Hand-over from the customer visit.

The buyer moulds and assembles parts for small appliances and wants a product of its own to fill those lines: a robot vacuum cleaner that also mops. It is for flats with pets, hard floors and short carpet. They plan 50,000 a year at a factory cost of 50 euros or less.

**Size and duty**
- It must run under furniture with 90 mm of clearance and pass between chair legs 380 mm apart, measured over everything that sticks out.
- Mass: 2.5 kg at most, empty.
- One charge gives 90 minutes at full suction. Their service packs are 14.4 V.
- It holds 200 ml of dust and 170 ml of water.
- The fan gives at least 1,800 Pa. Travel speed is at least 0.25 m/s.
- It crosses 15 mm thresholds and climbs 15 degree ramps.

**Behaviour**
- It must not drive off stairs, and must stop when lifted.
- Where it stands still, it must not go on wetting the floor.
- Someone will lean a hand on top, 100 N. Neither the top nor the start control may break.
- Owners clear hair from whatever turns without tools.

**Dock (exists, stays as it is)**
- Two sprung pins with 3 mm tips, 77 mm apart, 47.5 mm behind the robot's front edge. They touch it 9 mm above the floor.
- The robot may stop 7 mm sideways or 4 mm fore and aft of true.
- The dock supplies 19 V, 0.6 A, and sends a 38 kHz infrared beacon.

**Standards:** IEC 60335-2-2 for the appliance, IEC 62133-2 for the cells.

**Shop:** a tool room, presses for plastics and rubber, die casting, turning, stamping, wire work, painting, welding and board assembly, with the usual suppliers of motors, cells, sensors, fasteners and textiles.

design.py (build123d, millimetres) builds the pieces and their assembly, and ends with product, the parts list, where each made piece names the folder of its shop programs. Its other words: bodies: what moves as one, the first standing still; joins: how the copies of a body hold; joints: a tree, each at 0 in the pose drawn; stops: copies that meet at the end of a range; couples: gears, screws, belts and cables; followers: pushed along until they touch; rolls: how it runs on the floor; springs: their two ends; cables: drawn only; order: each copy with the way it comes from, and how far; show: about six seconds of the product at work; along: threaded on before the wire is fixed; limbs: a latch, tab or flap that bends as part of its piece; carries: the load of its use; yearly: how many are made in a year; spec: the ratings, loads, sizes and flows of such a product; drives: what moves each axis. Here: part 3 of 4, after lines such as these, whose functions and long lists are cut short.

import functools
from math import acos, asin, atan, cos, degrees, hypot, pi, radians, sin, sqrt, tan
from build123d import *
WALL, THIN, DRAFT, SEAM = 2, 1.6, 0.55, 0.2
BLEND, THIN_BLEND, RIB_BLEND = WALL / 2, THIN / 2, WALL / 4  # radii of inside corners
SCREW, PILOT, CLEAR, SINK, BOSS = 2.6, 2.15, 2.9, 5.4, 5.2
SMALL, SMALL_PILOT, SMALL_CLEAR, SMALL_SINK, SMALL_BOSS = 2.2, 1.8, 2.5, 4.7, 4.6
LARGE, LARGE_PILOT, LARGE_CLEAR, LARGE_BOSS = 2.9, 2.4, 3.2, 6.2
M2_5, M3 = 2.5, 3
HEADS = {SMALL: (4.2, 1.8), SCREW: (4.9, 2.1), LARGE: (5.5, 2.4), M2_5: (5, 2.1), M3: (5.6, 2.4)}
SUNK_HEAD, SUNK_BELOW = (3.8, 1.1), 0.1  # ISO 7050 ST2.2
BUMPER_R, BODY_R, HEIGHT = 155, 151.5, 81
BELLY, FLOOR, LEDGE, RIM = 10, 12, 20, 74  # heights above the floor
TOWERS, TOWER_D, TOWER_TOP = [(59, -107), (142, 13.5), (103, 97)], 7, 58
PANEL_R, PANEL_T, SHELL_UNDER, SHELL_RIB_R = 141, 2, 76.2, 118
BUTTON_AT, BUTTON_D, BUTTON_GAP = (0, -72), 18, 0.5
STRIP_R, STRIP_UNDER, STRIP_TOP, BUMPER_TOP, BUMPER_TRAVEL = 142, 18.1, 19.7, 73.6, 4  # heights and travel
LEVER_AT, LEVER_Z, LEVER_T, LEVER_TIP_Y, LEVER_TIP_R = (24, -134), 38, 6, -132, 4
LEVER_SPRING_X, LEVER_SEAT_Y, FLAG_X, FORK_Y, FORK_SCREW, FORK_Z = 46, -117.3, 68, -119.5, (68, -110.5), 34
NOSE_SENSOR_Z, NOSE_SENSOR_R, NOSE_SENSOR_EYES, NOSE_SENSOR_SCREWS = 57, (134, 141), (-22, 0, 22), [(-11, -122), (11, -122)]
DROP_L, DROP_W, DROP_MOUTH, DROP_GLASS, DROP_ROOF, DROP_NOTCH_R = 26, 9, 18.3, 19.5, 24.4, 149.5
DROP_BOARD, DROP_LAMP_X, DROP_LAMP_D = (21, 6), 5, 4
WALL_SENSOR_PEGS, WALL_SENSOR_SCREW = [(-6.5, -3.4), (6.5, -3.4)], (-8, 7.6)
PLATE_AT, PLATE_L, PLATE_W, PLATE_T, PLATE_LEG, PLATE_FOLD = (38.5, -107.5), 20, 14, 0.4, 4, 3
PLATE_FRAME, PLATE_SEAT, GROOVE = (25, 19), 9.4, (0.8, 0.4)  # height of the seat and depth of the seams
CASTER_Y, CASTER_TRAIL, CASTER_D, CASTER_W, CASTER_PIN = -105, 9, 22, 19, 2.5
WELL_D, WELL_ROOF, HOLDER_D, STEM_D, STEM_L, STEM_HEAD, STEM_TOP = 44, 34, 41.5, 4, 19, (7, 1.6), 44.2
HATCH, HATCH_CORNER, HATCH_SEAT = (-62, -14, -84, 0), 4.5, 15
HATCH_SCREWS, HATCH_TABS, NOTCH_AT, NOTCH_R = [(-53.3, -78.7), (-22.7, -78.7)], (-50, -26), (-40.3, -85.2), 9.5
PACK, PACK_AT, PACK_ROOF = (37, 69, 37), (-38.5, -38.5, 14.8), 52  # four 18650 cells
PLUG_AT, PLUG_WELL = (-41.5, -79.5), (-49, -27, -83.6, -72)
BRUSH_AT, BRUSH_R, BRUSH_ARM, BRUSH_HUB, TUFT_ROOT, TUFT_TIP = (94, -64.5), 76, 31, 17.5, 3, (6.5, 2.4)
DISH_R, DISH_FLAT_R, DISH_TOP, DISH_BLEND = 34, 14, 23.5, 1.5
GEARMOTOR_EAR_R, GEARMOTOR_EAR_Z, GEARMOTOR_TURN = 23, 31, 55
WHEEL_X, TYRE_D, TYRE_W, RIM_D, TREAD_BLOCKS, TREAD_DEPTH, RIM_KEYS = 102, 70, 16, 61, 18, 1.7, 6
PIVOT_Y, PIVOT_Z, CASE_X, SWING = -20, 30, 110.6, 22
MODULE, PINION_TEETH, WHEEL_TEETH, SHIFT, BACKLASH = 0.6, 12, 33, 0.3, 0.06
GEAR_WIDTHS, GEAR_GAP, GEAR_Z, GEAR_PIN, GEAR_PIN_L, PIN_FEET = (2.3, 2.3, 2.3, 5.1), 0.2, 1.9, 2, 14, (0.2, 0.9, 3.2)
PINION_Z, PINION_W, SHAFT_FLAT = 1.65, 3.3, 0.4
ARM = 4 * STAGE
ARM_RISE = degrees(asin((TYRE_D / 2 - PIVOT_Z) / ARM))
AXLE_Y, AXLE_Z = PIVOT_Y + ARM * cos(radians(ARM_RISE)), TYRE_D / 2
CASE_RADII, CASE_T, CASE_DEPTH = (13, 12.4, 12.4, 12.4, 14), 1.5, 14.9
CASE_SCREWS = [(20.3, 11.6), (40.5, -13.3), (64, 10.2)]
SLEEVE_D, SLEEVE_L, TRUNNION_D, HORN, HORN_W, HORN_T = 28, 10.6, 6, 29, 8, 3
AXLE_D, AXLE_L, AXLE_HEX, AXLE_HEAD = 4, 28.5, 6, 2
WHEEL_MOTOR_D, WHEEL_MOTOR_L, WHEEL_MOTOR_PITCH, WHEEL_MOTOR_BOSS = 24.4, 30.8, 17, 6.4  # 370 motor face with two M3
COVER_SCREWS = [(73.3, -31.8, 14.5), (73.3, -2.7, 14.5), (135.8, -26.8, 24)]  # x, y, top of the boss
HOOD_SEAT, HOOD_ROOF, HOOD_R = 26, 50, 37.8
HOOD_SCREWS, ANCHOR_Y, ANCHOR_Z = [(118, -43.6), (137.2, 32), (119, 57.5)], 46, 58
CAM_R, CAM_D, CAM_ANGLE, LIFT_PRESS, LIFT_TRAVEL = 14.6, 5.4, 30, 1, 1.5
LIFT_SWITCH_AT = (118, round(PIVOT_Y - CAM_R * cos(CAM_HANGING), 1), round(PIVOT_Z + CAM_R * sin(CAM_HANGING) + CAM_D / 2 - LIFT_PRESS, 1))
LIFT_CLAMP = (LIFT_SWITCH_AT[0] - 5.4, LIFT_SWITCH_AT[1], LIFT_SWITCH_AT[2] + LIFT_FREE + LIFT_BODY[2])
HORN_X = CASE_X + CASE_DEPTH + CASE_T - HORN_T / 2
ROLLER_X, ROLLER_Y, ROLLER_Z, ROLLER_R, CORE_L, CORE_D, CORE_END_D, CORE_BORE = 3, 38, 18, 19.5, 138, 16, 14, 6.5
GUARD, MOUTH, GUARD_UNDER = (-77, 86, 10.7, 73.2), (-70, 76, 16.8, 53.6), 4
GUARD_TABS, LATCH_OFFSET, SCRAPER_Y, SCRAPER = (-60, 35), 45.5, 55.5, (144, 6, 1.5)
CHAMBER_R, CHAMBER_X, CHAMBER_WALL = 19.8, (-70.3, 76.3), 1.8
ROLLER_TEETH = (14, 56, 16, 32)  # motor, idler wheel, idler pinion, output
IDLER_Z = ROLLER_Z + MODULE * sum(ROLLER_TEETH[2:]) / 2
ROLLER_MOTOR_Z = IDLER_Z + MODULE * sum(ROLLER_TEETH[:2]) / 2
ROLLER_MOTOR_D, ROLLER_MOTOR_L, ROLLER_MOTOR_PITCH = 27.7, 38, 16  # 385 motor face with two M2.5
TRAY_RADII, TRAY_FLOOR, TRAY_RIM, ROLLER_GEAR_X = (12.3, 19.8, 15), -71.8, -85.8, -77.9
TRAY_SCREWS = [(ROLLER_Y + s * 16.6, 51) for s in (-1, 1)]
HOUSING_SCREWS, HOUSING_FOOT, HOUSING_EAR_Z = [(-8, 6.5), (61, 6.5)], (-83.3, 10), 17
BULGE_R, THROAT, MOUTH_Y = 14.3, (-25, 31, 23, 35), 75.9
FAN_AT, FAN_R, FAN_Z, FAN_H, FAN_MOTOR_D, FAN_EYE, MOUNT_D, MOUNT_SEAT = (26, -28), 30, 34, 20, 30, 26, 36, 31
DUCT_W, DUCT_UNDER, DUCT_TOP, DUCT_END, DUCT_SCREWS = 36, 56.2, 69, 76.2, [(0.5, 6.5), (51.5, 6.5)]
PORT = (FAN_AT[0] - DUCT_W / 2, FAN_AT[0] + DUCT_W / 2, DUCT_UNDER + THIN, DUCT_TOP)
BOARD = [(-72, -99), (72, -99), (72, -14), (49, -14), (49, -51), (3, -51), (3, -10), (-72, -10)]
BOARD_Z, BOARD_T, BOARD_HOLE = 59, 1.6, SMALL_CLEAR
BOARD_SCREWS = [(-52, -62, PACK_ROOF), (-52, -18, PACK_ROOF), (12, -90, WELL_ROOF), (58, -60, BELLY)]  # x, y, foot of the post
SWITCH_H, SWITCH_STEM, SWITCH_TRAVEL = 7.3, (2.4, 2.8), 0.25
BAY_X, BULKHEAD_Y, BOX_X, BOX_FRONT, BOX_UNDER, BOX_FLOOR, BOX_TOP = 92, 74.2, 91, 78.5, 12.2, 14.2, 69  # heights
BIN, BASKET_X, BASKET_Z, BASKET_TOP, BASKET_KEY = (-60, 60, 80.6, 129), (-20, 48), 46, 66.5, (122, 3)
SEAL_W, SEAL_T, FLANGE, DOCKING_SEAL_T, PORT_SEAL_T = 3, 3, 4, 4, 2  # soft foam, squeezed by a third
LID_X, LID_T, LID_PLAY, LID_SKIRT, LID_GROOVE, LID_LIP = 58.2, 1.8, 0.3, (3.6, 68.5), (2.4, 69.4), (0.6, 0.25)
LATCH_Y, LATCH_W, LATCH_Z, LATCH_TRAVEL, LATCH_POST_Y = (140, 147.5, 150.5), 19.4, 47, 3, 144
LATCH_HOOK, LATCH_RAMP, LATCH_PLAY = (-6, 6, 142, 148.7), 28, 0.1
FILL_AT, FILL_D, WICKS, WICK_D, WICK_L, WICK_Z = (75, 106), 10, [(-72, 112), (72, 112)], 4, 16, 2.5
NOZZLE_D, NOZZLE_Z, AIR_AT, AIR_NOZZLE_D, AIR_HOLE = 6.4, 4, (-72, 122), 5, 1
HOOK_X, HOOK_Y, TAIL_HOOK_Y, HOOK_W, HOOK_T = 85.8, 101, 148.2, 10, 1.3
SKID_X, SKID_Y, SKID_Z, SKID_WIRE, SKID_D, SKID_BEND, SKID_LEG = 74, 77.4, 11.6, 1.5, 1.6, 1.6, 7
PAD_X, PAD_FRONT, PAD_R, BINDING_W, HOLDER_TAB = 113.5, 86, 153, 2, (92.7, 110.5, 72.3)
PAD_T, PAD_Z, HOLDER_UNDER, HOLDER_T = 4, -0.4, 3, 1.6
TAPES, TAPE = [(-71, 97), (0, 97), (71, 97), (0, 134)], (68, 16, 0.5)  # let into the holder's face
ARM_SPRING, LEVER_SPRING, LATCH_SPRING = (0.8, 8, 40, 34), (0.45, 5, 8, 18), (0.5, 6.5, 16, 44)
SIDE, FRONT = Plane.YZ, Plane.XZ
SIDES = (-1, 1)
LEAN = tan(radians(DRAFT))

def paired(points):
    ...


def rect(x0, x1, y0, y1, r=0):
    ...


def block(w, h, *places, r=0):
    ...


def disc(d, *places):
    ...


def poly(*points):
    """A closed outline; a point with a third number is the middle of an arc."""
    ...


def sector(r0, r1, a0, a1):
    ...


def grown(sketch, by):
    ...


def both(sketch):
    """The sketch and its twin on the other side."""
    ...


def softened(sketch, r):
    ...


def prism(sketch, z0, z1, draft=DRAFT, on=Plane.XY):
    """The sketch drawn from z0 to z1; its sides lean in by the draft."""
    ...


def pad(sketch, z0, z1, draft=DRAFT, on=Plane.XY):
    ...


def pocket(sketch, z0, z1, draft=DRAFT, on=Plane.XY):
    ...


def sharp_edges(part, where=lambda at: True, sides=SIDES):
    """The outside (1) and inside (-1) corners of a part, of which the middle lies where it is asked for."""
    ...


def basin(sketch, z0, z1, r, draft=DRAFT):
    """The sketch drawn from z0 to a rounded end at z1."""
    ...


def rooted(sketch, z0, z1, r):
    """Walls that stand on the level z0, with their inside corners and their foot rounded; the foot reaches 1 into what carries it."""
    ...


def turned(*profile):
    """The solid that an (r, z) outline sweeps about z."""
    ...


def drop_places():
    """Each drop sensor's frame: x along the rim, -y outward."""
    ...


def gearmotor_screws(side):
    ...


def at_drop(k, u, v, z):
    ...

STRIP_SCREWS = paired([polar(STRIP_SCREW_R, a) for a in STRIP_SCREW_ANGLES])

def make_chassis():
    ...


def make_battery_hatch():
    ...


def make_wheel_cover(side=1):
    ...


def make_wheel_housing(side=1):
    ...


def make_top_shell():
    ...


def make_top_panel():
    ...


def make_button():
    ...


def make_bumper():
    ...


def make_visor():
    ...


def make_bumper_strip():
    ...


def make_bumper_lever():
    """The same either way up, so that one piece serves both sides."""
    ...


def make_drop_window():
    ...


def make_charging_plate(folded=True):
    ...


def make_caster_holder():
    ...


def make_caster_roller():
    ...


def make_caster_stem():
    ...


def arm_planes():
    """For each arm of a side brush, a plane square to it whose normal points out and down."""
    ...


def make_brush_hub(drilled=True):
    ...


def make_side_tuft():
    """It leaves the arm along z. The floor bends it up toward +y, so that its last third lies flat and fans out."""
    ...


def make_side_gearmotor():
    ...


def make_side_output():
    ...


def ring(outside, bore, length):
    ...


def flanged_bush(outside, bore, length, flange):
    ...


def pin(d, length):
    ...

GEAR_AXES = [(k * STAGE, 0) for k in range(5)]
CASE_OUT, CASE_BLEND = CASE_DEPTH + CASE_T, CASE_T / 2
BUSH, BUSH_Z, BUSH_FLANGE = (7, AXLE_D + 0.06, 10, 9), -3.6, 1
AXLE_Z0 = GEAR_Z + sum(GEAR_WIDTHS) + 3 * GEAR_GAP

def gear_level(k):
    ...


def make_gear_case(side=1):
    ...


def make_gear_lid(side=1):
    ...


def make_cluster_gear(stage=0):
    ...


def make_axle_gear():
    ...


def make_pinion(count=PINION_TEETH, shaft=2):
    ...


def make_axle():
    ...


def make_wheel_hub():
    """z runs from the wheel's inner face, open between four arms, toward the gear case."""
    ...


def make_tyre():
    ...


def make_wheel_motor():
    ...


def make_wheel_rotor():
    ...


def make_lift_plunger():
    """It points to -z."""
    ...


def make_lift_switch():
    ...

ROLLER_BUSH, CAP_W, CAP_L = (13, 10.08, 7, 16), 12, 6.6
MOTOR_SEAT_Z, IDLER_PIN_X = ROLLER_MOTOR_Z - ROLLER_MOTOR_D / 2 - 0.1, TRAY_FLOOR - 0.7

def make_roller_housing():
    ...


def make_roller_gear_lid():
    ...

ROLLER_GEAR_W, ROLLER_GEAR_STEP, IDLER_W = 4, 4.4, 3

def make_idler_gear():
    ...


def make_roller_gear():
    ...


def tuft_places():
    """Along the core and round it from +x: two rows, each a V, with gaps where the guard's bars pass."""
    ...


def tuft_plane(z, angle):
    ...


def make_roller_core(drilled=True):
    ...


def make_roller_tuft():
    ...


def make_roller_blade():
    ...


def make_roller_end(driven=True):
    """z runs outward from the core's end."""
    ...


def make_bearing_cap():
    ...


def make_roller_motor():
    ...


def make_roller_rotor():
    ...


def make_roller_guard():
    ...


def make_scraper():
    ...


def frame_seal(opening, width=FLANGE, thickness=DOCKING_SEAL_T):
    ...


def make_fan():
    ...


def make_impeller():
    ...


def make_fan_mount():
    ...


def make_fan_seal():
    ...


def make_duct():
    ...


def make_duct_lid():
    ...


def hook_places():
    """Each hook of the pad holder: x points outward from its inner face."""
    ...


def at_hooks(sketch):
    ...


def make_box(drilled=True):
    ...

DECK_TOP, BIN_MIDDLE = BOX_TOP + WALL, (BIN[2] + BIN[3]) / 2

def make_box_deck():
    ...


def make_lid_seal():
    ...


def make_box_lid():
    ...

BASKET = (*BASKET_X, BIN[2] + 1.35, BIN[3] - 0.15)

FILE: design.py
BASKET_MOUTH = (BASKET_X[0] + 2.2, BASKET_X[1] - 2.2, BIN[2] + SEAL_W, BIN[3] - SEAL_W - SEAM)
FILTER = grown(rect(*BASKET), -1.9)
MESH_Z, MESH_T, FILTER_H, GRID_PITCH = BASKET_Z + 1.5, 0.3, 9, (15.5, 14)


def make_filter_basket():
    x0, x1, y0, y1 = BASKET
    with BuildPart() as p:
        pad(rect(*BASKET), BASKET_TOP, BASKET_Z)
        pad(rect(x0 - BASKET_KEY[1], x0 + 1, BASKET_KEY[0] - 0.9, BASKET_KEY[0] + 0.9), BASKET_TOP, BASKET_Z)
        pocket(grown(rect(*BASKET), -1.5), BASKET_TOP + 1, MESH_Z)
        with BuildSketch(mode=Mode.PRIVATE) as grid, Locations(((x0 + x1) / 2, (y0 + y1) / 2)), GridLocations(*GRID_PITCH, 4, 3):
            Rectangle(14, 12.5)
        pocket(grid.sketch, BASKET_Z - 1, MESH_Z + 1, 0)
        pocket(rect(PORT[0], PORT[1], y0 - 1, y0 + 3), BOX_TOP + 1, PORT[2])
    return p.part


def make_port_seal():
    """A U that closes the gap between basket and box round the port."""
    inner, outer, top = DUCT_W / 2, DUCT_W / 2 + SEAL_W, LID_SKIRT[1] - SEAL_T - PORT[2]
    with BuildPart() as p:
        pad(softened(poly((-outer, top), (-outer, -SEAL_W), (outer, -SEAL_W), (outer, top), (inner, top), (inner, 0), (-inner, 0), (-inner, top)), 1), 0, PORT_SEAL_T, 0)
    return p.part


def make_mesh():
    with BuildPart() as p:
        pad(FILTER, MESH_Z, MESH_Z + MESH_T, 0)
    return p.part


def make_filter():
    z, box, pitch = MESH_Z + MESH_T, FILTER.bounding_box(), 3
    count = int(box.size.X / pitch)
    zigzag = [(box.min.X + 0.5 + k * pitch / 2, z + 0.1 + (k % 2) * (FILTER_H - 1.8)) for k in range(2 * count + 1)]
    with BuildPart() as p:
        pad(grown(FILTER, 0.3) - grown(FILTER, -1.5), z, z + FILTER_H, 0)
        pad(poly(*zigzag, *[(x, h + 1.6) for x, h in zigzag[::-1]]), -box.min.Y - 1, -box.max.Y + 1, 0, FRONT)
    return p.part


def make_box_latch():
    (y0, y1, y2), half = LATCH_Y, LATCH_W / 2
    (x0, x1, front, back), top, land = LATCH_HOOK, RIM + 2.5, 0.8
    hook = poly((front, BOX_TOP - 1), (back, BOX_TOP - 1), (back, top), (back - land, top), (front, top - (back - land - front) * tan(radians(LATCH_RAMP))))
    with BuildPart() as p:
        pad(rect(-half - 2, half + 2, LATCH_Z, BOX_TOP), -y1, -y0, on=FRONT)
        fillet(p.edges().group_by(Axis.Y)[0].filter_by(Axis.Z), BLEND)
        pad(rect(-half, half, LATCH_Z, BOX_TOP), -y1, -y2, 0, FRONT)
        add(prism(hook, -7, 7, 0, SIDE)[0] & prism(rect(x0, x1, BOX_TOP - 2, HEIGHT), -back, -y0, on=FRONT)[0])
        pocket(both(rect(1, x1 - WALL, BOX_TOP + 0.5, HEIGHT)), -y0, 2.4 - back, on=FRONT)
        pocket(rect(1.8 - half, half - 1.8, LATCH_Z + WALL, BOX_TOP - WALL, 2), -y2 - 1, -y0 - 1.8, on=FRONT)
    return p.part


def make_fill_plug():
    r = FILL_D / 2 + 0.2
    with BuildPart() as p:
        add(turned((0, 0.5), (0, 2), (r + 2, 2), (r + 2, 0), (r, 0), (r, -4), (r - 0.6, -5), (r - 1.8, -5), (r - 1.8, 0.5)))
        pad(rect(-2.5, 2.5, r, r + 7, 1), 0.8, 2, 0)
    return p.part


FLAP, FLAP_Z = (THROAT[1] - THROAT[0] + 4, 21, 0.1), THROAT[2] - 2


def make_inlet_flap():
    with BuildPart() as p:
        pad(rect(-FLAP[0] / 2, FLAP[0] / 2, 0, FLAP[1], 1.5), 0, FLAP[2], 0)
    return p.part


def make_skid_wire():
    with BuildPart() as p:
        with BuildLine() as path:
            FilletPolyline((-SKID_X, SKID_LEG), (-SKID_X, 0), (SKID_X, 0), (SKID_X, SKID_LEG), radius=SKID_BEND)
        with BuildSketch(path.line ^ 0):
            Circle(SKID_WIRE / 2)
        sweep()
    return p.part


def pad_outline(inset=0):
    return softened(disc(2 * (PAD_R - inset)) & rect(inset - PAD_X, PAD_X - inset, PAD_FRONT + inset, 200), 4 - inset)


def make_pad_holder():
    top, (t0, t1, ty), half = HOLDER_UNDER + HOLDER_T, HOLDER_TAB, HOOK_W / 2
    outline = pad_outline(0.8) + both(rect(t0, t1, ty, PAD_FRONT + 8, 5))
    tray = pad_outline(2.2) + both(rect(t0 + 1.4, t1 - 1.4, ty + 1.4, PAD_FRONT + 8, 3.6))
    seats = block(TAPE[0] + 3.6, TAPE[1] + 3.6, *TAPES, r=3)
    ribs = [block(1.3, 40, at) for at in paired([(25, 109), (55, 109)])] + [block(100, 1.3, (0, 135))]
    barb = poly((0.4, BOX_FLOOR - 0.5), (-0.6, BOX_FLOOR + 0.5), (-0.6, BOX_FLOOR + 0.9), (0.4, BOX_FLOOR + 3.2))
    with BuildPart() as p:
        pad(outline, HOLDER_UNDER + 1, HOLDER_UNDER, 30)
        pad(outline, HOLDER_UNDER + 1, BELLY - 0.3, 1.5)
        add(basin(tray, BELLY, top + 2 * TAPE[2], THIN_BLEND, 1.5), mode=Mode.SUBTRACT)
        add(basin(tray, BELLY, top, THIN_BLEND, 1.5)[0] - prism(seats, top - 1, BELLY, 0), mode=Mode.SUBTRACT)
        add([rooted(rib, top, BOX_UNDER, RIB_BLEND) for rib in ribs])
        add([rooted(grown(rib, -2 * TAPE[2] * LEAN), top + 2 * TAPE[2], BOX_UNDER, RIB_BLEND) & seat for rib in ribs for seat in prism(seats, top, BELLY, 0) if rib.distance_to(seat) <= top])
        # Three hooks, ramped both ways: they click on, and let go under a pull of 10 N each
        pad(at_hooks(rect(0, HOOK_T, -half, half)), top, BOX_FLOOR + 3.4)
        add([place * s for place in hook_places() for s in prism(barb, 1.5 - half, half - 1.5, 0, FRONT)])
        pocket(at_hooks(rect(-2.3, 0, 0.5 - half, half - 0.5)) + disc(NOZZLE_D + 0.6, *WICKS) + disc(AIR_NOZZLE_D + 0.6, AIR_AT), HOLDER_UNDER - 1, top + 2 * TAPE[2], 0)
        pocket(block(TAPE[0] + 0.6, TAPE[1] + 0.6, *TAPES, r=2), HOLDER_UNDER - 1, HOLDER_UNDER + 2 * TAPE[2], 0)
    return p.part


def make_mop_pad():
    with BuildPart() as p:
        pad(pad_outline(BINDING_W), 0, PAD_T, 0)
    return p.part


def make_binding():
    with BuildPart() as p:
        pad(pad_outline(), 0, PAD_T, 0)
        chamfer(p.edges().group_by(Axis.Z)[0], BINDING_W - 0.2)
        pocket(pad_outline(BINDING_W), 0, PAD_T, 0)
    return p.part


def slab(w, h, t, r=0):
    with BuildPart() as p:
        pad(block(w, h, r=r), 0, t, 0)
    return p.part


# ---------------------------------------------------------------- electrics and screws

def make_main_board():
    with BuildPart() as p:
        pad(softened(poly(*BOARD), 2) - disc(BOARD_HOLE, *[s[:2] for s in BOARD_SCREWS]), 0, BOARD_T, 0)
    return p.part


def make_battery():
    with BuildPart() as p:
        pad(block(PACK[0], PACK[2], (0, PACK[2] / 2), r=9), -PACK[1] / 2, PACK[1] / 2, 0, FRONT)
        fillet(sharp_edges(p.part), 1)
    return p.part


def make_drop_sensor():
    """An infrared lamp and receiver on a small board; it looks to -z."""
    with BuildPart() as p:
        pad(block(*DROP_BOARD), 2.7, 3.7, 0)
        pad(disc(DROP_LAMP_D, *paired([(DROP_LAMP_X, 0)])) + block(1, DROP_BOARD[1]), 2.7, 0, 0)
    return p.part


def make_wall_sensor():
    with BuildPart() as p:
        x, y = WALL_SENSOR_SCREW
        pad(rect(-9, 9, -6, -0.8), 0, 10, 0)
        pad(rect(x - 3, x + 3, -2, y + 3, 1) - disc(CLEAR, (x, y)), 0, THIN, 0)
        pocket(disc(2.2, *WALL_SENSOR_PEGS), 0, 3.5, 0)
        pad(disc(4, (-3, 6), (3, 6)), 6, 7, 0, FRONT)
    return p.part


def make_nose_sensor():
    """Three pairs of infrared lamp and receiver, and two dock receivers with a baffle between them, on one bar behind the bumper's window."""
    (r0, r1), high, (x, y) = NOSE_SENSOR_R, 9, NOSE_SENSOR_SCREWS[1]
    with BuildPart() as p:
        pad(sector(r0, r1, NOSE_SENSOR_EYES[0] - 3, NOSE_SENSOR_EYES[-1] + 3), 0, high, 0)
        pad(both(rect(x - 3, x + 3, -r0 - 1, y + 3, 1)) - disc(CLEAR, *NOSE_SENSOR_SCREWS), 0, THIN, 0)
        add([Rot(0, 0, a) * s for a in NOSE_SENSOR_EYES for s in prism(disc(3, (-2.5, 2.5), (2.5, 2.5)), r1 - 1, r1 + 1.5, 0, FRONT)])
        pad(block(4, 3.6, (-3.2, high - 2.2), (3.2, high - 2.2)), r1 - 1, r1 + 1, 0, FRONT)
        pad(rect(-0.5, 0.5, 0, high), r1 - 1, r1 + 4.5, 0, FRONT)
    return p.part


def make_fork_sensor():
    """A slotted optical switch on a small board, the same for both sides."""
    with BuildPart() as p:
        reach = FORK_SCREW[1] - FORK_Y
        pad(block(12, 9, r=1) + rect(-3.2, 3.2, 0, reach + 3.2, 1) - disc(CLEAR, (0, reach)), 0, BOARD_T, 0)
        pad(block(3.5, 6, (-3.9, 0), (3.9, 0)), BOARD_T, 11, 0)
    return p.part


def make_start_switch():
    with BuildPart() as p:
        pad(block(6, 6), 0, 3.4, 0)
        pocket(disc(3.6), 1, 4, 0)
    return p.part


def make_start_plunger():
    square, deep = SWITCH_STEM
    with BuildPart() as p:
        pad(disc(3.5), 1 + SWITCH_TRAVEL, SWITCH_H - deep - 0.2, 0)
        pad(block(square, square), 2, SWITCH_H, 0)
    return p.part


@functools.cache
def screw(d, length):
    """Pan head with a cross recess; all but M2.5 and M3 form their own thread."""
    (head, high), r = HEADS[d], d / 2
    point = [(r - 0.3, -length), (r, 0.3 - length)] if d in (M2_5, M3) else [(0.2 * r, -length), (r, 0.8 * d - length)]
    with BuildPart() as p:
        add(turned((0, -length), *point, (r, 0), (head / 2, 0), (head / 2, 0.55 * high), (0.32 * head, high), (0, high)))
        pocket(block(0.55 * head, 0.6) + block(0.6, 0.55 * head), high + 1, 0.4 * high, 0)
    return p.part


def make_sunk_screw(length=6.5):
    (head, high), r = SUNK_HEAD, SMALL / 2
    with BuildPart() as p:
        add(turned((0, -length), (0.2 * r, -length), (r, 0.8 * SMALL - length), (r, -high), (head / 2, head / 2 - r - high), (head / 2, 0), (0, 0)))
        pocket(block(0.55 * head, 0.5) + block(0.5, 0.55 * head), 1, -0.7, 0)
    return p.part


def coil(spring, length):
    return ring(spring[1], spring[1] - 2 * spring[0], length)


def make_arm_spring():
    return coil(ARM_SPRING, ARM_SPRING_L)


def on_arm(side):
    """The swing arm's frame; its z points outward on both sides."""
    rise = radians(ARM_RISE)
    return Location(Plane((side * CASE_X, PIVOT_Y, PIVOT_Z), x_dir=(0, cos(rise), sin(rise)), z_dir=(side, 0, 0)))


HORN_EYE = (on_arm(1) * Pos(HORN_W / 2, HORN, CASE_OUT - HORN_T / 2)).position
ANCHOR_EYE = Vector(HORN_X, ANCHOR_Y - BOSS / 2 - 1, ANCHOR_Z - 0.5)
ARM_SPRING_L = round((ANCHOR_EYE - HORN_EYE).length, 1)
LEVER_SPRING_L = round(LEVER_SEAT_Y - LEVER_AT[1] - 3, 1)

LATCH_SPRING_L = LATCH_Z - BOX_FLOOR


# ---------------------------------------------------------------- places

FLIP = Rot(180, 0, 0)
NAMES = {-1: "Left", 1: "Right"}
BOARD_TOP = BOARD_Z + BOARD_T
# Sockets on the main board: x, y, turn, ways
SOCKETS = {"left wheel": (-67, -22, 90, 6), "left lift": (-67, -35, 90, 2), "left brush": (-67, -47, 90, 2), "left drop": (-67, -74, 90, 3), "left fork": (-67, -88, 90, 3),
           "right wheel": (67, -26, 90, 6), "right lift": (67, -39, 90, 2), "right brush": (67, -49, 90, 2), "right drop": (67, -74, 90, 3), "right fork": (67, -88, 90, 3),
           "wall": (67, -62, 90, 3), "nose": (-2, -95, 0, 7), "front drop": (-17, -95, 0, 3), "dock": (-32, -95, 0, 2), "battery": (*PLUG_AT, 0, 3), "roller": (-14, -16, 0, 2), "fan": (54, -24, 90, 4)}


def along(start, end):
    return Location(Plane(start, z_dir=Vector(end) - Vector(start)))


def arm_point(side, u, v, out):
    """A point of the swing arm: along it, above it, and outward from the motor's face."""
    return tuple((on_arm(side) * Pos(u, side * v, out)).position)


def on_case(side):
    """Where a handed gear case or lid stands."""
    return on_arm(side) * (FLIP if side < 0 else Pos())


def on_wheel(side):
    return Location(Plane((side * (WHEEL_X - TYRE_W / 2), AXLE_Y, AXLE_Z), x_dir=(0, 1, 0), z_dir=(side, 0, 0)))


def on_tray(z, x=ROLLER_GEAR_X):
    return Location(Plane((x, ROLLER_Y, z), x_dir=(0, 0, 1), z_dir=(-1, 0, 0)))


def sided(side, point):
    x, *rest = point
    return (side * x, *rest)


ON_CORE = Location(Plane((ROLLER_X, ROLLER_Y, ROLLER_Z), x_dir=(0, 0, -1), z_dir=(1, 0, 0)))
ON_ROLLER_MOTOR = on_tray(ROLLER_MOTOR_Z, CHAMBER_X[0])
IDLER_TURN = 180 / ROLLER_TEETH[2]
PINION_TURN = 180 / ROLLER_TEETH[0] - IDLER_TURN * ROLLER_TEETH[1] / ROLLER_TEETH[0]
CASTER_AXLE = (0, CASTER_Y + CASTER_TRAIL, CASTER_D / 2)
LEVER_MID = LEVER_Z + LEVER_T / 2
ON_BRUSH = {s: Pos(*sided(s, BRUSH_AT)) for s in SIDES}
FLAP_Y = BIN[2] + (BOX_TOP - FLAP_Z) * LEAN

# The screws and washers, by what they hold
SCREWS = {
    "hood": [Pos(x, y, HOOD_SEAT + WALL) for x, y in paired(HOOD_SCREWS)],
    "cover": [Pos(s * x, y, z - WALL) * FLIP for x, y, z in COVER_SCREWS for s in SIDES],
    "hatch": [Pos(x, y, HATCH_SEAT - WALL) * FLIP for x, y in HATCH_SCREWS],
    "gearmotor": [Pos(x, y, GEARMOTOR_EAR_Z + WALL) for s in SIDES for x, y in gearmotor_screws(s)],
    "housing": [Pos(x, y, HOUSING_EAR_Z + 4) for x, y in HOUSING_SCREWS],
    "foot": [Pos(*HOUSING_FOOT, HOUSING_EAR_Z - WALL) * FLIP],
    "duct": [Pos(x, y, DUCT_UNDER + WALL) for x, y in DUCT_SCREWS],
    "fork": [Pos(x, y, FORK_Z + BOARD_T) for x, y in paired([FORK_SCREW])],
    "lever": [Pos(x, y, LEVER_Z + LEVER_T + SEAM + 0.5) for x, y in paired([LEVER_AT])],
}
SHORT_SCREWS = {
    "anchor": [Pos(s * HORN_X, ANCHOR_Y, ANCHOR_Z + 0.5) for s in SIDES],
    "switch": [Pos(sided(s, LIFT_CLAMP)) * Pos(0, 0, 0.5) for s in SIDES],
}
SMALL_SCREWS = {
    **{side: [on_arm(side) * Pos(u, side * v, CASE_OUT) for u, v in CASE_SCREWS] for side in SIDES},
    "tray": [Pos(TRAY_RIM - THIN, y, z) * Rot(0, -90, 0) for y, z in TRAY_SCREWS],
    "board": [Pos(x, y, BOARD_TOP) for x, y, _ in BOARD_SCREWS],
    "wall sensor": [Pos(at_drop(1, *WALL_SENSOR_SCREW, HOOD_SEAT + THIN))],
    "nose sensor": [Pos(x, y, NOSE_SENSOR_Z + THIN) for x, y in NOSE_SENSOR_SCREWS],
}
WHEEL_MOTOR_SCREWS = {side: [on_arm(side) * Pos(0, s * WHEEL_MOTOR_PITCH / 2, CASE_T) for s in SIDES] for side in SIDES}
MOTOR_SCREWS = {"roller": [on_tray(ROLLER_MOTOR_Z, TRAY_FLOOR) * Pos(0, s * ROLLER_MOTOR_PITCH / 2) for s in SIDES]}


def every(groups):
    return [place for group in groups.values() for place in group]


if __name__ == "__main__":
    cluster, axle_gear, pinion, axle, hub, tyre = make_cluster_gear(), make_axle_gear(), make_pinion(), make_axle(), make_wheel_hub(), make_tyre()
    wheel_motor, wheel_rotor, gear_pin, bush, lift_switch = make_wheel_motor(), make_wheel_rotor(), pin(GEAR_PIN, GEAR_PIN_L), flanged_bush(*BUSH), make_lift_switch()
    gearmotor, output, brush, side_tuft, felt = make_side_gearmotor(), make_side_output(), make_brush_hub(), make_side_tuft(), ring(16, 7.2, 1)
    blade, tuft, window, drop_sensor, plate = make_roller_blade(), make_roller_tuft(), make_drop_window(), make_drop_sensor(), make_charging_plate()
    lever, fork, washer, wick, tape = make_bumper_lever(), make_fork_sensor(), ring(7, 3.2, 0.5), pin(WICK_D, WICK_L), slab(*TAPE, 2)
    arm_spring, lever_spring, wide_cluster, sunk_screw = make_arm_spring(), coil(LEVER_SPRING, LEVER_SPRING_L), make_cluster_gear(2), make_sunk_screw()
    seal_at = lambda opening, y: Pos((opening[0] + opening[1]) / 2, y, (opening[2] + opening[3]) / 2) * Rot(-90, 0, 0)
    assembly = Compound(children=[
        Pos() * make_chassis(),  # Chassis-1
        Pos() * make_top_shell(),  # Top shell-1
        Pos(0, 0, HEIGHT - PANEL_T) * make_top_panel(),  # Top panel-1
        Pos(*BUTTON_AT) * make_button(),  # Button-1
        Pos() * make_battery_hatch(),  # Battery hatch-1
        Pos(*PACK_AT) * make_battery(),  # Battery-1
        Pos() * make_bumper(),  # Bumper-1
        Pos() * make_visor(),  # Bumper window-1
        Pos() * make_bumper_strip(),  # Bumper strip-1
        *[Pos(*sided(s, LEVER_AT), LEVER_MID) * Rot(0, 90 - 90 * s, 0) * lever for s in SIDES],  # Bumper lever
        *[Pos(s * LEVER_SPRING_X, LEVER_SEAT_Y, LEVER_MID) * Rot(90, 0, 0) * lever_spring for s in SIDES],  # Lever spring
        *[Pos(s * FLAG_X, FORK_Y, FORK_Z) * fork for s in SIDES],  # Bumper sensor
        *[place * Pos(0, 0, DROP_GLASS) * window for place in drop_places()],  # Drop window
        *[place * Pos(0, 0, DROP_GLASS + 1.2) * drop_sensor for place in drop_places()],  # Drop sensor
        drop_places()[1] * Pos(0, 0, HOOD_SEAT) * make_wall_sensor(),  # Wall sensor-1
        Pos(0, 0, NOSE_SENSOR_Z) * make_nose_sensor(),  # Nose sensor-1
        *[Pos(*sided(s, PLATE_AT), PLATE_SEAT - PLATE_T) * plate for s in SIDES],  # Charging plate
        Pos(0, CASTER_Y) * make_caster_holder(),  # Caster holder-1
        Pos(0, CASTER_Y, STEM_TOP) * make_caster_stem(),  # Caster stem-1
        Pos(CASTER_AXLE) * Rot(0, 90, 0) * make_caster_roller(),  # Caster roller-1
        Pos(CASTER_AXLE) * Rot(0, 90, 0) * Pos(0, 0, -12) * pin(CASTER_PIN, 24),  # Caster axle-1
        *[ON_BRUSH[s] * Rot(0, 0, s * GEARMOTOR_TURN) * gearmotor for s in SIDES],  # Side gearmotor
        *[ON_BRUSH[s] * output for s in SIDES],  # Side output
        *[ON_BRUSH[s] * Pos(0, 0, DISH_TOP - 1) * felt for s in SIDES],  # Felt washer
        *[ON_BRUSH[s] * brush for s in SIDES],  # Brush hub
        *[ON_BRUSH[s] * on.location * side_tuft for s in SIDES for on in arm_planes()],  # Side tuft
        Pos() * make_wheel_cover(-1),  # Left wheel cover-1
        Pos() * make_wheel_cover(1),  # Right wheel cover-1
        Pos() * make_wheel_housing(-1),  # Left wheel housing-1
        Pos() * make_wheel_housing(1),  # Right wheel housing-1
        on_case(-1) * make_gear_case(-1),  # Left gear case-1
        on_case(1) * make_gear_case(1),  # Right gear case-1
        on_case(-1) * make_gear_lid(-1),  # Left gear lid-1
        on_case(1) * make_gear_lid(1),  # Right gear lid-1
        *[on_arm(s) * wheel_motor for s in SIDES],  # Wheel motor
        *[on_arm(s) * wheel_rotor for s in SIDES],  # Wheel rotor
        *[on_arm(s) * Pos(0, 0, PINION_Z) * pinion for s in SIDES],  # Wheel pinion
        *[on_arm(s) * Pos(*GEAR_AXES[k + 1], gear_level(k)) * cluster for s in SIDES for k in range(2)],  # Cluster gear
        *[on_arm(s) * Pos(*GEAR_AXES[3], gear_level(2)) * wide_cluster for s in SIDES],  # Wide cluster gear
        *[on_arm(s) * Pos(*GEAR_AXES[k + 1], PIN_FEET[k]) * gear_pin for s in SIDES for k in range(3)],  # Gear pin
        on_tray(IDLER_Z, IDLER_PIN_X) * gear_pin,  # Gear pin-7
        *[on_arm(s) * Pos(ARM, 0, gear_level(3)) * axle_gear for s in SIDES],  # Axle gear
        *[on_arm(s) * Pos(ARM, 0, AXLE_Z0 - AXLE_HEAD) * axle for s in SIDES],  # Axle
        *[on_arm(s) * Pos(ARM, 0, BUSH_Z) * bush for s in SIDES],  # Axle bush
        *[on_wheel(s) * hub for s in SIDES],  # Wheel hub
        *[on_wheel(s) * Pos(0, 0, TYRE_W / 2) * tyre for s in SIDES],  # Tyre
        *[along(sided(s, HORN_EYE), sided(s, ANCHOR_EYE)) * arm_spring for s in SIDES],  # Suspension spring
        *[Pos(sided(s, LIFT_SWITCH_AT)) * lift_switch for s in SIDES],  # Lift switch
        *[Pos(sided(s, LIFT_SWITCH_AT)) * make_lift_plunger() for s in SIDES],  # Lift plunger
        Pos() * make_roller_housing(),  # Roller housing-1
        Pos() * make_roller_gear_lid(),  # Roller gear lid-1
        ON_ROLLER_MOTOR * make_roller_motor(),  # Roller motor-1
        ON_ROLLER_MOTOR * Rot(0, 0, PINION_TURN) * make_roller_rotor(),  # Roller rotor-1
        on_tray(ROLLER_MOTOR_Z) * Pos(0, 0, ROLLER_GEAR_STEP) * Rot(0, 0, PINION_TURN) * make_pinion(ROLLER_TEETH[0], 2.3),  # Roller pinion-1
        on_tray(IDLER_Z) * Rot(0, 0, IDLER_TURN) * make_idler_gear(),  # Idler gear-1
        on_tray(ROLLER_Z) * make_roller_gear(),  # Roller gear-1
        on_tray(ROLLER_Z, ROLLER_GEAR_X + 0.3 + ROLLER_BUSH[2]) * flanged_bush(*ROLLER_BUSH),  # Roller bush-1
        ON_CORE * make_roller_core(),  # Roller core-1
        *[ON_CORE * Rot(0, 0, turn) * blade for turn in (0, 180)],  # Roller blade
        *[ON_CORE * tuft_plane(z, a).location * tuft for z, a in tuft_places()],  # Roller tuft
        on_tray(ROLLER_Z, ROLLER_X - CORE_L / 2) * make_roller_end(True),  # Roller drive end-1
        ON_CORE * Pos(0, 0, CORE_L / 2) * make_roller_end(False),  # Roller idle end-1
        ON_CORE * Pos(0, 0, CHAMBER_X[1] + SEAM - ROLLER_X) * make_bearing_cap(),  # Bearing cap-1
        Pos() * make_roller_guard(),  # Roller guard-1
        Pos(ROLLER_X, SCRAPER_Y + SCRAPER[2] / 2, GUARD_UNDER + 2.8 - SCRAPER[1] / 2) * Rot(90, 0, 0) * make_scraper(),  # Scraper-1
        seal_at(THROAT, MOUTH_Y) * frame_seal(THROAT),  # Throat seal-1
        Pos(*FAN_AT, FAN_Z) * make_fan(),  # Fan-1
        Pos(*FAN_AT, FAN_Z) * make_impeller(),  # Impeller-1
        Pos(*FAN_AT, FAN_Z) * make_fan_mount(),  # Fan mount-1
        Pos(*FAN_AT, FAN_Z + FAN_H) * make_fan_seal(),  # Fan seal-1
        Pos() * make_duct(),  # Air duct-1
        Pos() * make_duct_lid(),  # Duct lid-1
        seal_at(PORT, DUCT_END) * frame_seal(PORT),  # Duct seal-1
        Pos(0, 0, BOARD_Z) * make_main_board(),  # Main board-1
        Pos(*BUTTON_AT, BOARD_TOP) * make_start_switch(),  # Start switch-1
        Pos(*BUTTON_AT, BOARD_TOP) * make_start_plunger(),  # Start plunger-1
        Pos() * make_box(),  # Box-1
        Pos() * make_box_deck(),  # Box deck-1
        Pos() * make_box_lid(),  # Box lid-1
        Pos() * make_lid_seal(),  # Lid seal-1
        Pos(sum(BASKET_MOUTH[:2]) / 2, sum(BASKET_MOUTH[2:]) / 2, LID_SKIRT[1] - SEAL_T) * frame_seal(BASKET_MOUTH, SEAL_W, SEAL_T),  # Basket seal-1
        Pos(FAN_AT[0], BASKET[2] + (BASKET_TOP - PORT[2]) * LEAN, PORT[2]) * Rot(90 + DRAFT, 0, 0) * make_port_seal(),  # Port seal-1
        Pos() * make_filter_basket(),  # Filter basket-1
        Pos() * make_mesh(),  # Mesh-1
        Pos() * make_filter(),  # Filter-1
        Pos() * make_box_latch(),  # Box latch-1
        Pos(0, LATCH_POST_Y, BOX_FLOOR) * coil(LATCH_SPRING, LATCH_SPRING_L),  # Latch spring-1
        Pos(*FILL_AT, DECK_TOP) * make_fill_plug(),  # Fill plug-1
        Pos(ROLLER_X, FLAP_Y + FLAP[2], FLAP_Z) * Rot(90 + DRAFT, 0, 0) * make_inlet_flap(),  # Inlet flap-1
        Pos(0, SKID_Y, SKID_Z) * make_skid_wire(),  # Skid wire-1
        *[Pos(x, y, WICK_Z) * wick for x, y in WICKS],  # Wick
        Pos() * make_pad_holder(),  # Pad holder-1
        *[Pos(x, y, HOLDER_UNDER + TAPE[2]) * tape for x, y in TAPES],  # Hook tape
        *[Pos(x, y, HOLDER_UNDER) * tape for x, y in TAPES],  # Loop tape
        Pos(0, 0, PAD_Z) * make_mop_pad(),  # Mop pad-1
        Pos(0, 0, PAD_Z) * make_binding(),  # Pad binding-1
        *[place * screw(SCREW, 8) for place in every(SCREWS)],  # Screw
        *[place * screw(SCREW, 6.5) for place in every(SHORT_SCREWS)],  # Short screw
        *[place * screw(SMALL, 6.5) for place in every(SMALL_SCREWS)],  # Small screw
        *[Pos(x, y, STRIP_UNDER + SUNK_BELOW) * FLIP * sunk_screw for x, y in STRIP_SCREWS],  # Sunk screw
        *[place * screw(M2_5, 4) for place in every(MOTOR_SCREWS)],  # Motor screw
        *[place * screw(M3, 4) for place in every(WHEEL_MOTOR_SCREWS)],  # Wheel motor screw
        *[Pos(x, y, TOWER_TOP - WALL) * FLIP * screw(LARGE, 9.5) for x, y in paired(TOWERS)],  # Shell screw
        *[place * Pos(0, 0, -0.5) * washer for place in SCREWS["lever"] + every(SHORT_SCREWS)],  # Washer
    ])


# ---------------------------------------------------------------- the product

UP, DOWN, FORE, AFT, LEFT, RIGHT = [0, 0, 1], [0, 0, -1], [0, -1, 0], [0, 1, 0], [-1, 0, 0], [1, 0, 0]
BODY_GREY, BLACK, SMOKED, WHITE = "#3a3a3e plastic", "#1c1c1e plastic", "#34383e plastic", "#ece9e0 plastic"
GEAR_RATIO = WHEEL_TEETH / PINION_TEETH


def made(name, material, finish, **more):
    return {name: {"folder": name.lower().replace(" ", "_"), "material": material, "finish": finish, **more}}


def bought(name, what, material, finish, grams, **more):
    return {name: {"bought": what, "material": material, "finish": finish, "grams": grams, **more}}


def face_threads(pitch, d, lead):
    return [{"male": False, "d": d, "pitch": lead, "from": [0, s * pitch / 2, 0], "to": [0, s * pitch / 2, -3.5]} for s in SIDES]


def copies(name, numbers):
    return [f"{name}-{k}" for k in numbers]


def of(name, groups, key):
    """The copies of a screw that belong to one group."""
    keys = list(groups)
    first = 1 + sum(len(groups[k]) for k in keys[:keys.index(key)])
    return copies(name, range(first, first + len(groups[key])))


def put(names, way=None, travel=40, **more):
    return {"put": [names] if isinstance(names, str) else list(names), **({"from": list(way), "travel": travel} if way else {}), **more}


def hinge(name, on, at, axis, **more):
    return {"name": name, "type": "hinge", "on": on, "moves": name, "at": list(at), "axis": list(axis), **more}


def slide(name, on, at, axis, travel, **more):
    return {"name": name, "type": "slide", "on": on, "moves": name, "at": list(at), "axis": axis, "range": [0, travel], **more}


WHEEL_MOTOR = "370 brushed DC motor 14.4 V 3 W 5200 rpm with D shaft and Hall encoder"
ROLLER_MOTOR = "385 brushed DC motor 14.4 V 10 W 11000 rpm with D shaft"
SIDE_MOTOR = "geared DC motor 14.4 V 1.5 W 160 rpm, 40:1, with square output peg"
BLOWER = "brushless DC motor 14.4 V 20 W 22000 rpm with centrifugal fan 2000 Pa and driver"
MICROSWITCH, TACTILE = "subminiature microswitch 30 V 0.1 A with 1.5 mm plunger", "tactile switch 6 x 6 x 7.3 with square stem, 24 V 50 mA"
TAPE_NAME = "hook and loop tape 16 mm"

pieces = {
    **made("Chassis", "ABS", BODY_GREY), **made("Top shell", "ABS", BLACK), **made("Top panel", "PC", "#101012 plastic"), **made("Button", "PC", "#b8bcc2 plastic"),
    **made("Battery hatch", "ABS", BODY_GREY), **made("Bumper", "ABS", BLACK), **made("Bumper window", "PC", "#1a0d12 plastic"), **made("Bumper strip", "ABS", BODY_GREY),
    **made("Bumper lever", "acetal (POM)", BLACK), **made("Lever spring", "spring steel", "steel"), **made("Drop window", "PC", "#121014 plastic"),
    **made("Charging plate", "brass C260", "nickel", set=True), **made("Caster holder", "acetal (POM)", "#2a2a2d plastic"), **made("Caster stem", "cold-heading steel C10C", "zinc steel"),
    **made("Caster roller", "PA6", "#5c5c62 plastic"), **made("Brush hub", "TPU", "#97979b plastic"),
    **{k: v for n in NAMES.values() for part, finish in (("wheel cover", BODY_GREY), ("wheel housing", BLACK), ("gear case", BLACK), ("gear lid", BLACK)) for k, v in made(f"{n} {part}", "ABS", finish).items()},
    **made("Wheel pinion", "PA6", WHITE), **made("Cluster gear", "acetal (POM)", WHITE), **made("Wide cluster gear", "acetal (POM)", WHITE), **made("Axle gear", "acetal (POM)", WHITE),
    **made("Axle", "cold-heading steel C10C", "zinc steel"), **made("Wheel hub", "ABS", BLACK), **made("Tyre", "TPE", "#55555a plastic"), **made("Suspension spring", "spring steel", "steel"),
    **made("Roller housing", "ABS", BLACK), **made("Roller gear lid", "ABS", BLACK), **made("Roller pinion", "acetal (POM)", WHITE), **made("Idler gear", "PA6", WHITE),
    **made("Roller gear", "acetal (POM)", WHITE), **made("Roller core", "PC-ABS", "#35205a plastic"), **made("Roller blade", "TPE", "#2e1c50 plastic"),
    **made("Roller drive end", "acetal (POM)", "#4a4a4e plastic"), **made("Roller idle end", "PA6", "#4a4a4e plastic"), **made("Bearing cap", "acetal (POM)", "#4a4a4e plastic"),
    **made("Roller guard", "ABS", BODY_GREY), **made("Scraper", "rubber EPDM", "#4a4a4e rubber"), **made("Throat seal", "foam", "#202020 foam"),
    **made("Fan mount", "silicone", "#8a8a8a rubber"), **made("Fan seal", "foam", "#202020 foam"), **made("Air duct", "ABS", BLACK), **made("Duct lid", "ABS", BLACK), **made("Duct seal", "foam", "#202020 foam"),
    **made("Main board", "FR4", "green"), **made("Box", "ABS", SMOKED), **made("Box deck", "ABS", SMOKED), **made("Box lid", "ABS", SMOKED), **made("Filter basket", "ABS", BLACK),
    **made("Lid seal", "silicone", "#8a8a8a rubber"), **made("Basket seal", "foam", "#202020 foam"), **made("Port seal", "foam", "#202020 foam"),
    **made("Box latch", "ABS", "#77777c plastic"), **made("Latch spring", "stainless steel 304", "stainless steel"), **made("Fill plug", "silicone", "#3a8fd0 rubber"),
    **made("Inlet flap", "PET", "clear", flexible=True), **made("Skid wire", "stainless steel 304", "stainless steel"), **made("Pad holder", "ABS", BODY_GREY), **made("Mop pad", "fabric", "#8fd0f0 fabric"),
    **bought("Battery", "lithium-ion battery pack 4S 18650, 14.4 V 3400 mAh, with protection board and thermistor", "PVC", "#2a6fd0 plastic", 210),
    **bought("Bumper sensor", "slotted optical switch module 3.3 V", "PC", BLACK, 1.5), **bought("Drop sensor", "reflective infrared sensor module 3.3 V", "PC", BLACK, 1),
    **bought("Wall sensor", "infrared distance sensor module 3.3 V", "PC", BLACK, 2), **bought("Nose sensor", "infrared obstacle sensor bar 3.3 V with two 38 kHz receivers", "PC", BLACK, 8),
    **bought("Lift switch", MICROSWITCH, "PBT-GF30", BLACK, 0.5), **bought("Lift plunger", MICROSWITCH, "acetal (POM)", WHITE, 0.1),
    **bought("Start switch", TACTILE, "PA6", BLACK, 0.3), **bought("Start plunger", TACTILE, "PA6", WHITE, 0.1),
    **bought("Side gearmotor", SIDE_MOTOR, "steel", "zinc steel", 43), **bought("Side output", SIDE_MOTOR, "acetal (POM)", "#97979b plastic", 2),
    **bought("Wheel motor", WHEEL_MOTOR, "steel", "zinc steel", 38, threads=face_threads(WHEEL_MOTOR_PITCH, M3, 0.5)), **bought("Wheel rotor", WHEEL_MOTOR, "steel", "copper", 17),
    **bought("Roller motor", ROLLER_MOTOR, "steel", "zinc steel", 50, threads=face_threads(ROLLER_MOTOR_PITCH, M2_5, 0.45)), **bought("Roller rotor", ROLLER_MOTOR, "steel", "copper", 25),
    **bought("Fan", BLOWER, "PC-ABS", BLACK, 85), **bought("Impeller", BLOWER, "PC-ABS", WHITE, 25),
    **bought("Axle bush", "flanged sintered bronze bush 4 x 7 x 10, flange 9 x 1", "sintered bronze", "bronze", 2), **bought("Roller bush", "flanged sintered bronze bush 10 x 13 x 7, flange 16 x 1", "sintered bronze", "bronze", 3),
    **bought("Felt washer", "felt washer 7 x 16 x 1", "felt", "#303030 felt", 0.1), **bought("Wick", "polyester felt wick 4 x 16", "felt", "white felt", 0.1),
    **bought("Side tuft", "nylon brush filament 0.2, tuft 3 x 53", "PA6", "#141414 plastic", 0.3),
    **bought("Roller tuft", "nylon brush filament 0.15, tuft 2.4 x 15", "PA6", "#202020 plastic", 0.05, flexible=True),
    **bought("Mesh", "nylon filter mesh, 80 per inch", "PA6", "#c8c8c8 plastic", 0.3), **bought("Filter", "pleated HEPA filter cartridge 65 x 44 x 9", "card", "white card", 5),
    **bought("Hook tape", TAPE_NAME, "fabric", "white fabric", 0.4), **bought("Loop tape", TAPE_NAME, "fabric", "white fabric", 0.4),
    **bought("Pad binding", "polyester binding tape", "fabric", "white fabric", 1),
    **bought("Sunk screw", "ISO 7050 countersunk tapping screw ST2.2 x 6.5", "steel", "blackened steel", 0.2,
             threads=[{"male": True, "d": SMALL, "pitch": -0.8, "from": [0, 0, -SUNK_HEAD[1]], "to": [0, 0, -6.5]}]),
    # The motor screws carry a thread-locking patch
    "Caster axle": {"bought": "ISO2338 2.5x24"}, "Gear pin": {"bought": "ISO2338 2x14"}, "Washer": {"bought": "ISO7089 M3"}, "Motor screw": {"bought": "ISO7045 M2.5x4"}, "Wheel motor screw": {"bought": "ISO7045 M3x4"},
    "Screw": {"bought": "TAPPING 2.6x8", "finish": "blackened steel"}, "Short screw": {"bought": "TAPPING 2.6x6.5"},
    "Small screw": {"bought": "TAPPING 2.2x6.5", "finish": "blackened steel"}, "Shell screw": {"bought": "TAPPING 2.9x9.5", "finish": "blackened steel"},
}

TUFTS = copies("Roller tuft", range(1, len(tuft_places()) + 1))
ROLLER = ["Roller core-1", "Roller blade-1", "Roller blade-2", "Roller drive end-1", "Roller idle end-1", *TUFTS]
SUNK_SCREWS = copies("Sunk screw", range(1, len(STRIP_SCREWS) + 1))
HOOK_TAPES, LOOP_TAPES = (copies(name, range(1, len(TAPES) + 1)) for name in ("Hook tape", "Loop tape"))
bodies = {
    "frame": ["Chassis-1"],
    "bumper": ["Bumper-1", "Bumper window-1", "Bumper strip-1", *SUNK_SCREWS],
    "caster": ["Caster holder-1", "Caster stem-1", "Caster axle-1"], "caster roller": ["Caster roller-1"],
    "roller": [*ROLLER, "Roller gear-1"], "roller idler": ["Idler gear-1"], "roller rotor": ["Roller rotor-1", "Roller pinion-1"], "fan": ["Impeller-1"],
    "box": ["Box-1", "Box deck-1", "Box lid-1", "Lid seal-1", "Basket seal-1", "Port seal-1", "Filter basket-1", "Mesh-1", "Filter-1", "Latch spring-1", "Fill plug-1", "Inlet flap-1", "Skid wire-1", "Wick-1", "Wick-2",
            "Pad holder-1", *HOOK_TAPES, *LOOP_TAPES, "Mop pad-1", "Pad binding-1"],
    "latch": ["Box latch-1"], "button": ["Button-1", "Start plunger-1"],
}
joints = [
    slide("bumper", "frame", (0, -BUMPER_R, LEDGE), AFT, BUMPER_TRAVEL),
    hinge("caster", "frame", (0, CASTER_Y, WELL_ROOF), UP), hinge("caster roller", "caster", CASTER_AXLE, RIGHT),
    hinge("roller", "frame", (ROLLER_X, ROLLER_Y, ROLLER_Z), RIGHT), hinge("roller idler", "frame", (ROLLER_GEAR_X, ROLLER_Y, IDLER_Z), RIGHT),
    hinge("roller rotor", "frame", (CHAMBER_X[0], ROLLER_Y, ROLLER_MOTOR_Z), RIGHT), hinge("fan", "frame", (*FAN_AT, FAN_Z), DOWN),
    slide("box", "frame", (0, BOX_FRONT, BOX_UNDER), AFT, 80, comes_out=True, after={"latch": LATCH_TRAVEL}),
    slide("latch", "box", (0, LATCH_POST_Y, LATCH_Z), DOWN, LATCH_TRAVEL),
    slide("button", "frame", (*BUTTON_AT, BOARD_TOP), DOWN, SWITCH_TRAVEL, holds_by=["Start switch-1", "Start plunger-1"]),
]
# The bearing cap clicks over the journal's bead, and then runs free behind it
joins = [
    ["Top panel-1", "Top shell-1", "glue"], ["Bumper window-1", "Bumper-1", "glue"],
    *[[f"Drop window-{k}", "Chassis-1", "snap"] for k in (1, 2, 3)], ["Button-1", "Start plunger-1", "press"], ["Start switch-1", "Main board-1", "solder"],
    ["Caster stem-1", "Caster holder-1", "press"], ["Caster axle-1", "Caster holder-1", "snap"],
    ["Bearing cap-1", "Roller idle end-1", "snap"], ["Roller bush-1", "Roller housing-1", "press"], ["Roller pinion-1", "Roller rotor-1", "press"],
    *[[name, "Roller core-1", "overmould" if "blade" in name else "press"] for name in ROLLER[1:]],
    ["Roller guard-1", "Chassis-1", "snap"], ["Scraper-1", "Roller guard-1", "press"], ["Throat seal-1", "Roller housing-1", "glue"],
    ["Fan mount-1", "Chassis-1", "press"], ["Fan-1", "Fan mount-1", "press"], ["Fan seal-1", "Fan-1", "glue"], ["Duct lid-1", "Air duct-1", "weld"], ["Duct seal-1", "Air duct-1", "glue"],
    ["Box deck-1", "Box-1", "weld"], ["Lid seal-1", "Box lid-1", "press"], ["Box lid-1", "Box deck-1", "snap"], ["Basket seal-1", "Box lid-1", "glue"], ["Port seal-1", "Filter basket-1", "glue"],
    ["Mesh-1", "Filter basket-1", "glue"], ["Filter-1", "Filter basket-1", "press"], ["Fill plug-1", "Box deck-1", "press"],
    ["Inlet flap-1", "Box-1", "glue"], ["Skid wire-1", "Box-1", "glue"], ["Wick-1", "Box-1", "press"], ["Wick-2", "Box-1", "press"], ["Pad holder-1", "Box-1", "snap"],
    *[[name, "Pad holder-1", "glue"] for name in HOOK_TAPES], *[[name, "Mop pad-1", "sew"] for name in LOOP_TAPES], ["Pad binding-1", "Mop pad-1", "sew"],
]
couples = [
    {"follows": "roller idler", "drive": "roller", "ratio": -ROLLER_TEETH[3] / ROLLER_TEETH[2], "between": ["Idler gear-1", "Roller gear-1"]},
    {"follows": "roller rotor", "drive": "roller idler", "ratio": -ROLLER_TEETH[1] / ROLLER_TEETH[0], "between": ["Roller pinion-1", "Idler gear-1"]},
]
# Torques at the joint: 9 mN m x 8 x 0.85 on the roller, 4 mN m x 57 x 0.72 on a wheel
drives = [
    {"joint": "roller", "by": ["Roller motor-1", "Roller rotor-1"], "rated": 0.06, "peak": 0.25, "speed": 7500},
    {"joint": "fan", "by": ["Fan-1", "Impeller-1"], "rated": 0.006, "peak": 0.012, "speed": 132000},
]
stops = [
    {"joint": "bumper", "at": 0, "between": ["Bumper-1", "Chassis-1"]}, {"joint": "bumper", "at": BUMPER_TRAVEL, "between": ["Bumper-1", "Chassis-1"]},
    {"joint": "latch", "at": 0, "between": ["Box latch-1", "Box deck-1"]}, {"joint": "latch", "at": LATCH_TRAVEL, "between": ["Box latch-1", "Box-1"]},
    {"joint": "button", "at": SWITCH_TRAVEL, "between": ["Start plunger-1", "Start switch-1"]},
]
springs = [{"copy": "Latch spring-1", "from": ["box", [0, LATCH_POST_Y, BOX_FLOOR]], "to": ["latch", [0, LATCH_POST_Y, LATCH_Z]]}]
followers, modules = [], []

for n, side in enumerate(SIDES, 1):
    Side, name, out, inward = NAMES[side], NAMES[side].lower(), [side, 0, 0], [-side, 0, 0]
    three = range(3 * n - 2, 3 * n + 1)
    case, lid, housing = f"{Side} gear case-1", f"{Side} gear lid-1", f"{Side} wheel housing-1"
    gears, pins, tufts = [*copies("Cluster gear", (2 * n - 1, 2 * n)), f"Wide cluster gear-{n}"], copies("Gear pin", three), copies("Side tuft", three)
    arm, wheel, brush_name, lever_name = f"{name} arm", f"{name} wheel", f"{name} brush", f"{name} lever"
    train = [f"{name} rotor", *(f"{name} gear {k}" for k in (1, 2, 3)), wheel]
    meshing = [f"Wheel pinion-{n}", *gears, f"Axle gear-{n}"]
    bodies |= {
        arm: [case, lid, f"Wheel motor-{n}", f"Axle bush-{n}", *pins, *of("Wheel motor screw", WHEEL_MOTOR_SCREWS, side), *of("Small screw", SMALL_SCREWS, side)],
        train[0]: [f"Wheel rotor-{n}", f"Wheel pinion-{n}"], **{body: [gear] for body, gear in zip(train[1:], gears)},
        wheel: [f"Axle gear-{n}", f"Axle-{n}", f"Wheel hub-{n}", f"Tyre-{n}"],
        brush_name: [f"Side output-{n}", f"Brush hub-{n}", *tufts], lever_name: [f"Bumper lever-{n}"], f"{name} plunger": [f"Lift plunger-{n}"],
    }
    joints += [
        hinge(arm, "frame", arm_point(side, 0, 0, 0), LEFT, range=[0, SWING], lifted=True),
        *[hinge(body, arm, arm_point(side, *at, 0), RIGHT) for body, at in zip(train, GEAR_AXES)],
        hinge(brush_name, "frame", (*sided(side, BRUSH_AT), DISH_TOP), [0, 0, -side]),
        hinge(lever_name, "frame", (*sided(side, LEVER_AT), LEVER_MID), [0, 0, side], range=[0, 6]),
        slide(f"{name} plunger", "frame", sided(side, LIFT_SWITCH_AT), UP, LIFT_TRAVEL),
    ]
    joins += [
        [f"Axle bush-{n}", case, "press"], [f"Wheel pinion-{n}", f"Wheel rotor-{n}", "press"], [f"Axle gear-{n}", f"Axle-{n}", "press"],
        [f"Wheel hub-{n}", f"Axle-{n}", "press"], [f"Tyre-{n}", f"Wheel hub-{n}", "press"],
        [f"Brush hub-{n}", f"Side output-{n}", "snap"], *[[t, f"Brush hub-{n}", "press"] for t in tufts], [f"Charging plate-{n}", "Chassis-1", "stake"],
    ]
    couples += [{"follows": train[k], "drive": train[k + 1], "ratio": -GEAR_RATIO, "between": meshing[k:k + 2]} for k in (3, 2, 1, 0)]
    drives += [
        {"joint": wheel, "by": [f"Wheel motor-{n}", f"Wheel rotor-{n}"], "rated": 0.16, "peak": 0.45, "speed": 480},
        {"joint": brush_name, "by": [f"Side gearmotor-{n}", f"Side output-{n}"], "rated": 0.03, "peak": 0.1, "speed": 960},
    ]
    stops += [{"joint": arm, "at": 0, "between": [case, housing]}, {"joint": arm, "at": SWING, "between": [lid, housing]}]
    followers += [{"joint": lever_name, "between": [f"Bumper lever-{n}", "Bumper-1"], "toward": -1}, {"joint": f"{name} plunger", "between": [f"Lift plunger-{n}", case], "toward": -1}]
    springs += [
        {"copy": f"Suspension spring-{n}", "from": [arm, sided(side, HORN_EYE)], "to": ["frame", sided(side, ANCHOR_EYE)]},
        {"copy": f"Lever spring-{n}", "from": ["frame", [side * LEVER_SPRING_X, LEVER_SEAT_Y, LEVER_MID]], "to": [lever_name, [side * LEVER_SPRING_X, LEVER_SEAT_Y - LEVER_SPRING_L, LEVER_MID]]},
    ]
    modules += [
        {"group": arm, "steps": [
            put(case), put([f"Axle bush-{n}", *pins], out, 25),
            {"group": f"{name} motor", "steps": [put([f"Wheel motor-{n}", f"Wheel rotor-{n}"])]}, put(f"@{name} motor", inward, 25),
            put(of("Wheel motor screw", WHEEL_MOTOR_SCREWS, side), out, 25), *[put(gear, out, 25) for gear in meshing], put(f"Axle-{n}", out, 35),
            put(lid, out, 15), put(of("Small screw", SMALL_SCREWS, side), out, 15), put(f"Wheel hub-{n}", inward, 20), put(f"Tyre-{n}", inward, 25)]},
        {"group": brush_name, "steps": [put(f"Brush hub-{n}"), *[put(t, on.z_dir, 15) for t, on in zip(tufts, arm_planes())]]},
    ]

order = [
    put("Chassis-1"), put(["Charging plate-1", "Charging plate-2"], DOWN, 20),
    put(copies("Drop sensor", (1, 2, 3)), DOWN, 30), put(copies("Drop window", (1, 2, 3)), DOWN, 30), put("Wall sensor-1", UP, 60), put(of("Small screw", SMALL_SCREWS, "wall sensor"), UP, 60),
    {"group": "caster axle", "steps": [put("Caster roller-1"), put("Caster axle-1", RIGHT, 30)]},
    {"group": "caster", "steps": [put("Caster holder-1"), put("@caster axle", DOWN, 30)]}, put("@caster", DOWN, 40), put("Caster stem-1", UP, 60),
    put(["Side gearmotor-1", "Side output-1"], UP, 70), put(["Side gearmotor-2", "Side output-2"], UP, 70), put(of("Screw", SCREWS, "gearmotor"), UP, 60),
    {"group": "roller module", "steps": [
        put("Roller housing-1"), put(["Roller bush-1", "Gear pin-7"], LEFT, 25), put(["Roller motor-1", "Roller rotor-1"], RIGHT, 30), put(of("Motor screw", MOTOR_SCREWS, "roller"), LEFT, 25),
        put("Roller gear-1", LEFT, 25), put("Idler gear-1", LEFT, 25), put("Roller pinion-1", LEFT, 25), put("Roller gear lid-1", LEFT, 15), put(of("Small screw", SMALL_SCREWS, "tray"), LEFT, 15),
        put("Throat seal-1", AFT, 10)]},
    put("@roller module", UP, 80), put(of("Screw", SCREWS, "housing"), UP, 70), put(of("Screw", SCREWS, "foot"), DOWN, 25),
    put(["Left wheel housing-1", "Right wheel housing-1"], UP, 60), put(of("Screw", SCREWS, "hood"), UP, 60), *[put([f"Lift switch-{n}", f"Lift plunger-{n}"], UP, 40) for n in (1, 2)],
    put(["Washer-5", "Washer-6"], UP, 30), put(of("Short screw", SHORT_SCREWS, "switch"), UP, 30),
    *modules, put("@left arm", DOWN, 80), put("@right arm", DOWN, 80), put(["Left wheel cover-1", "Right wheel cover-1"], DOWN, 30), put(of("Screw", SCREWS, "cover"), DOWN, 30),
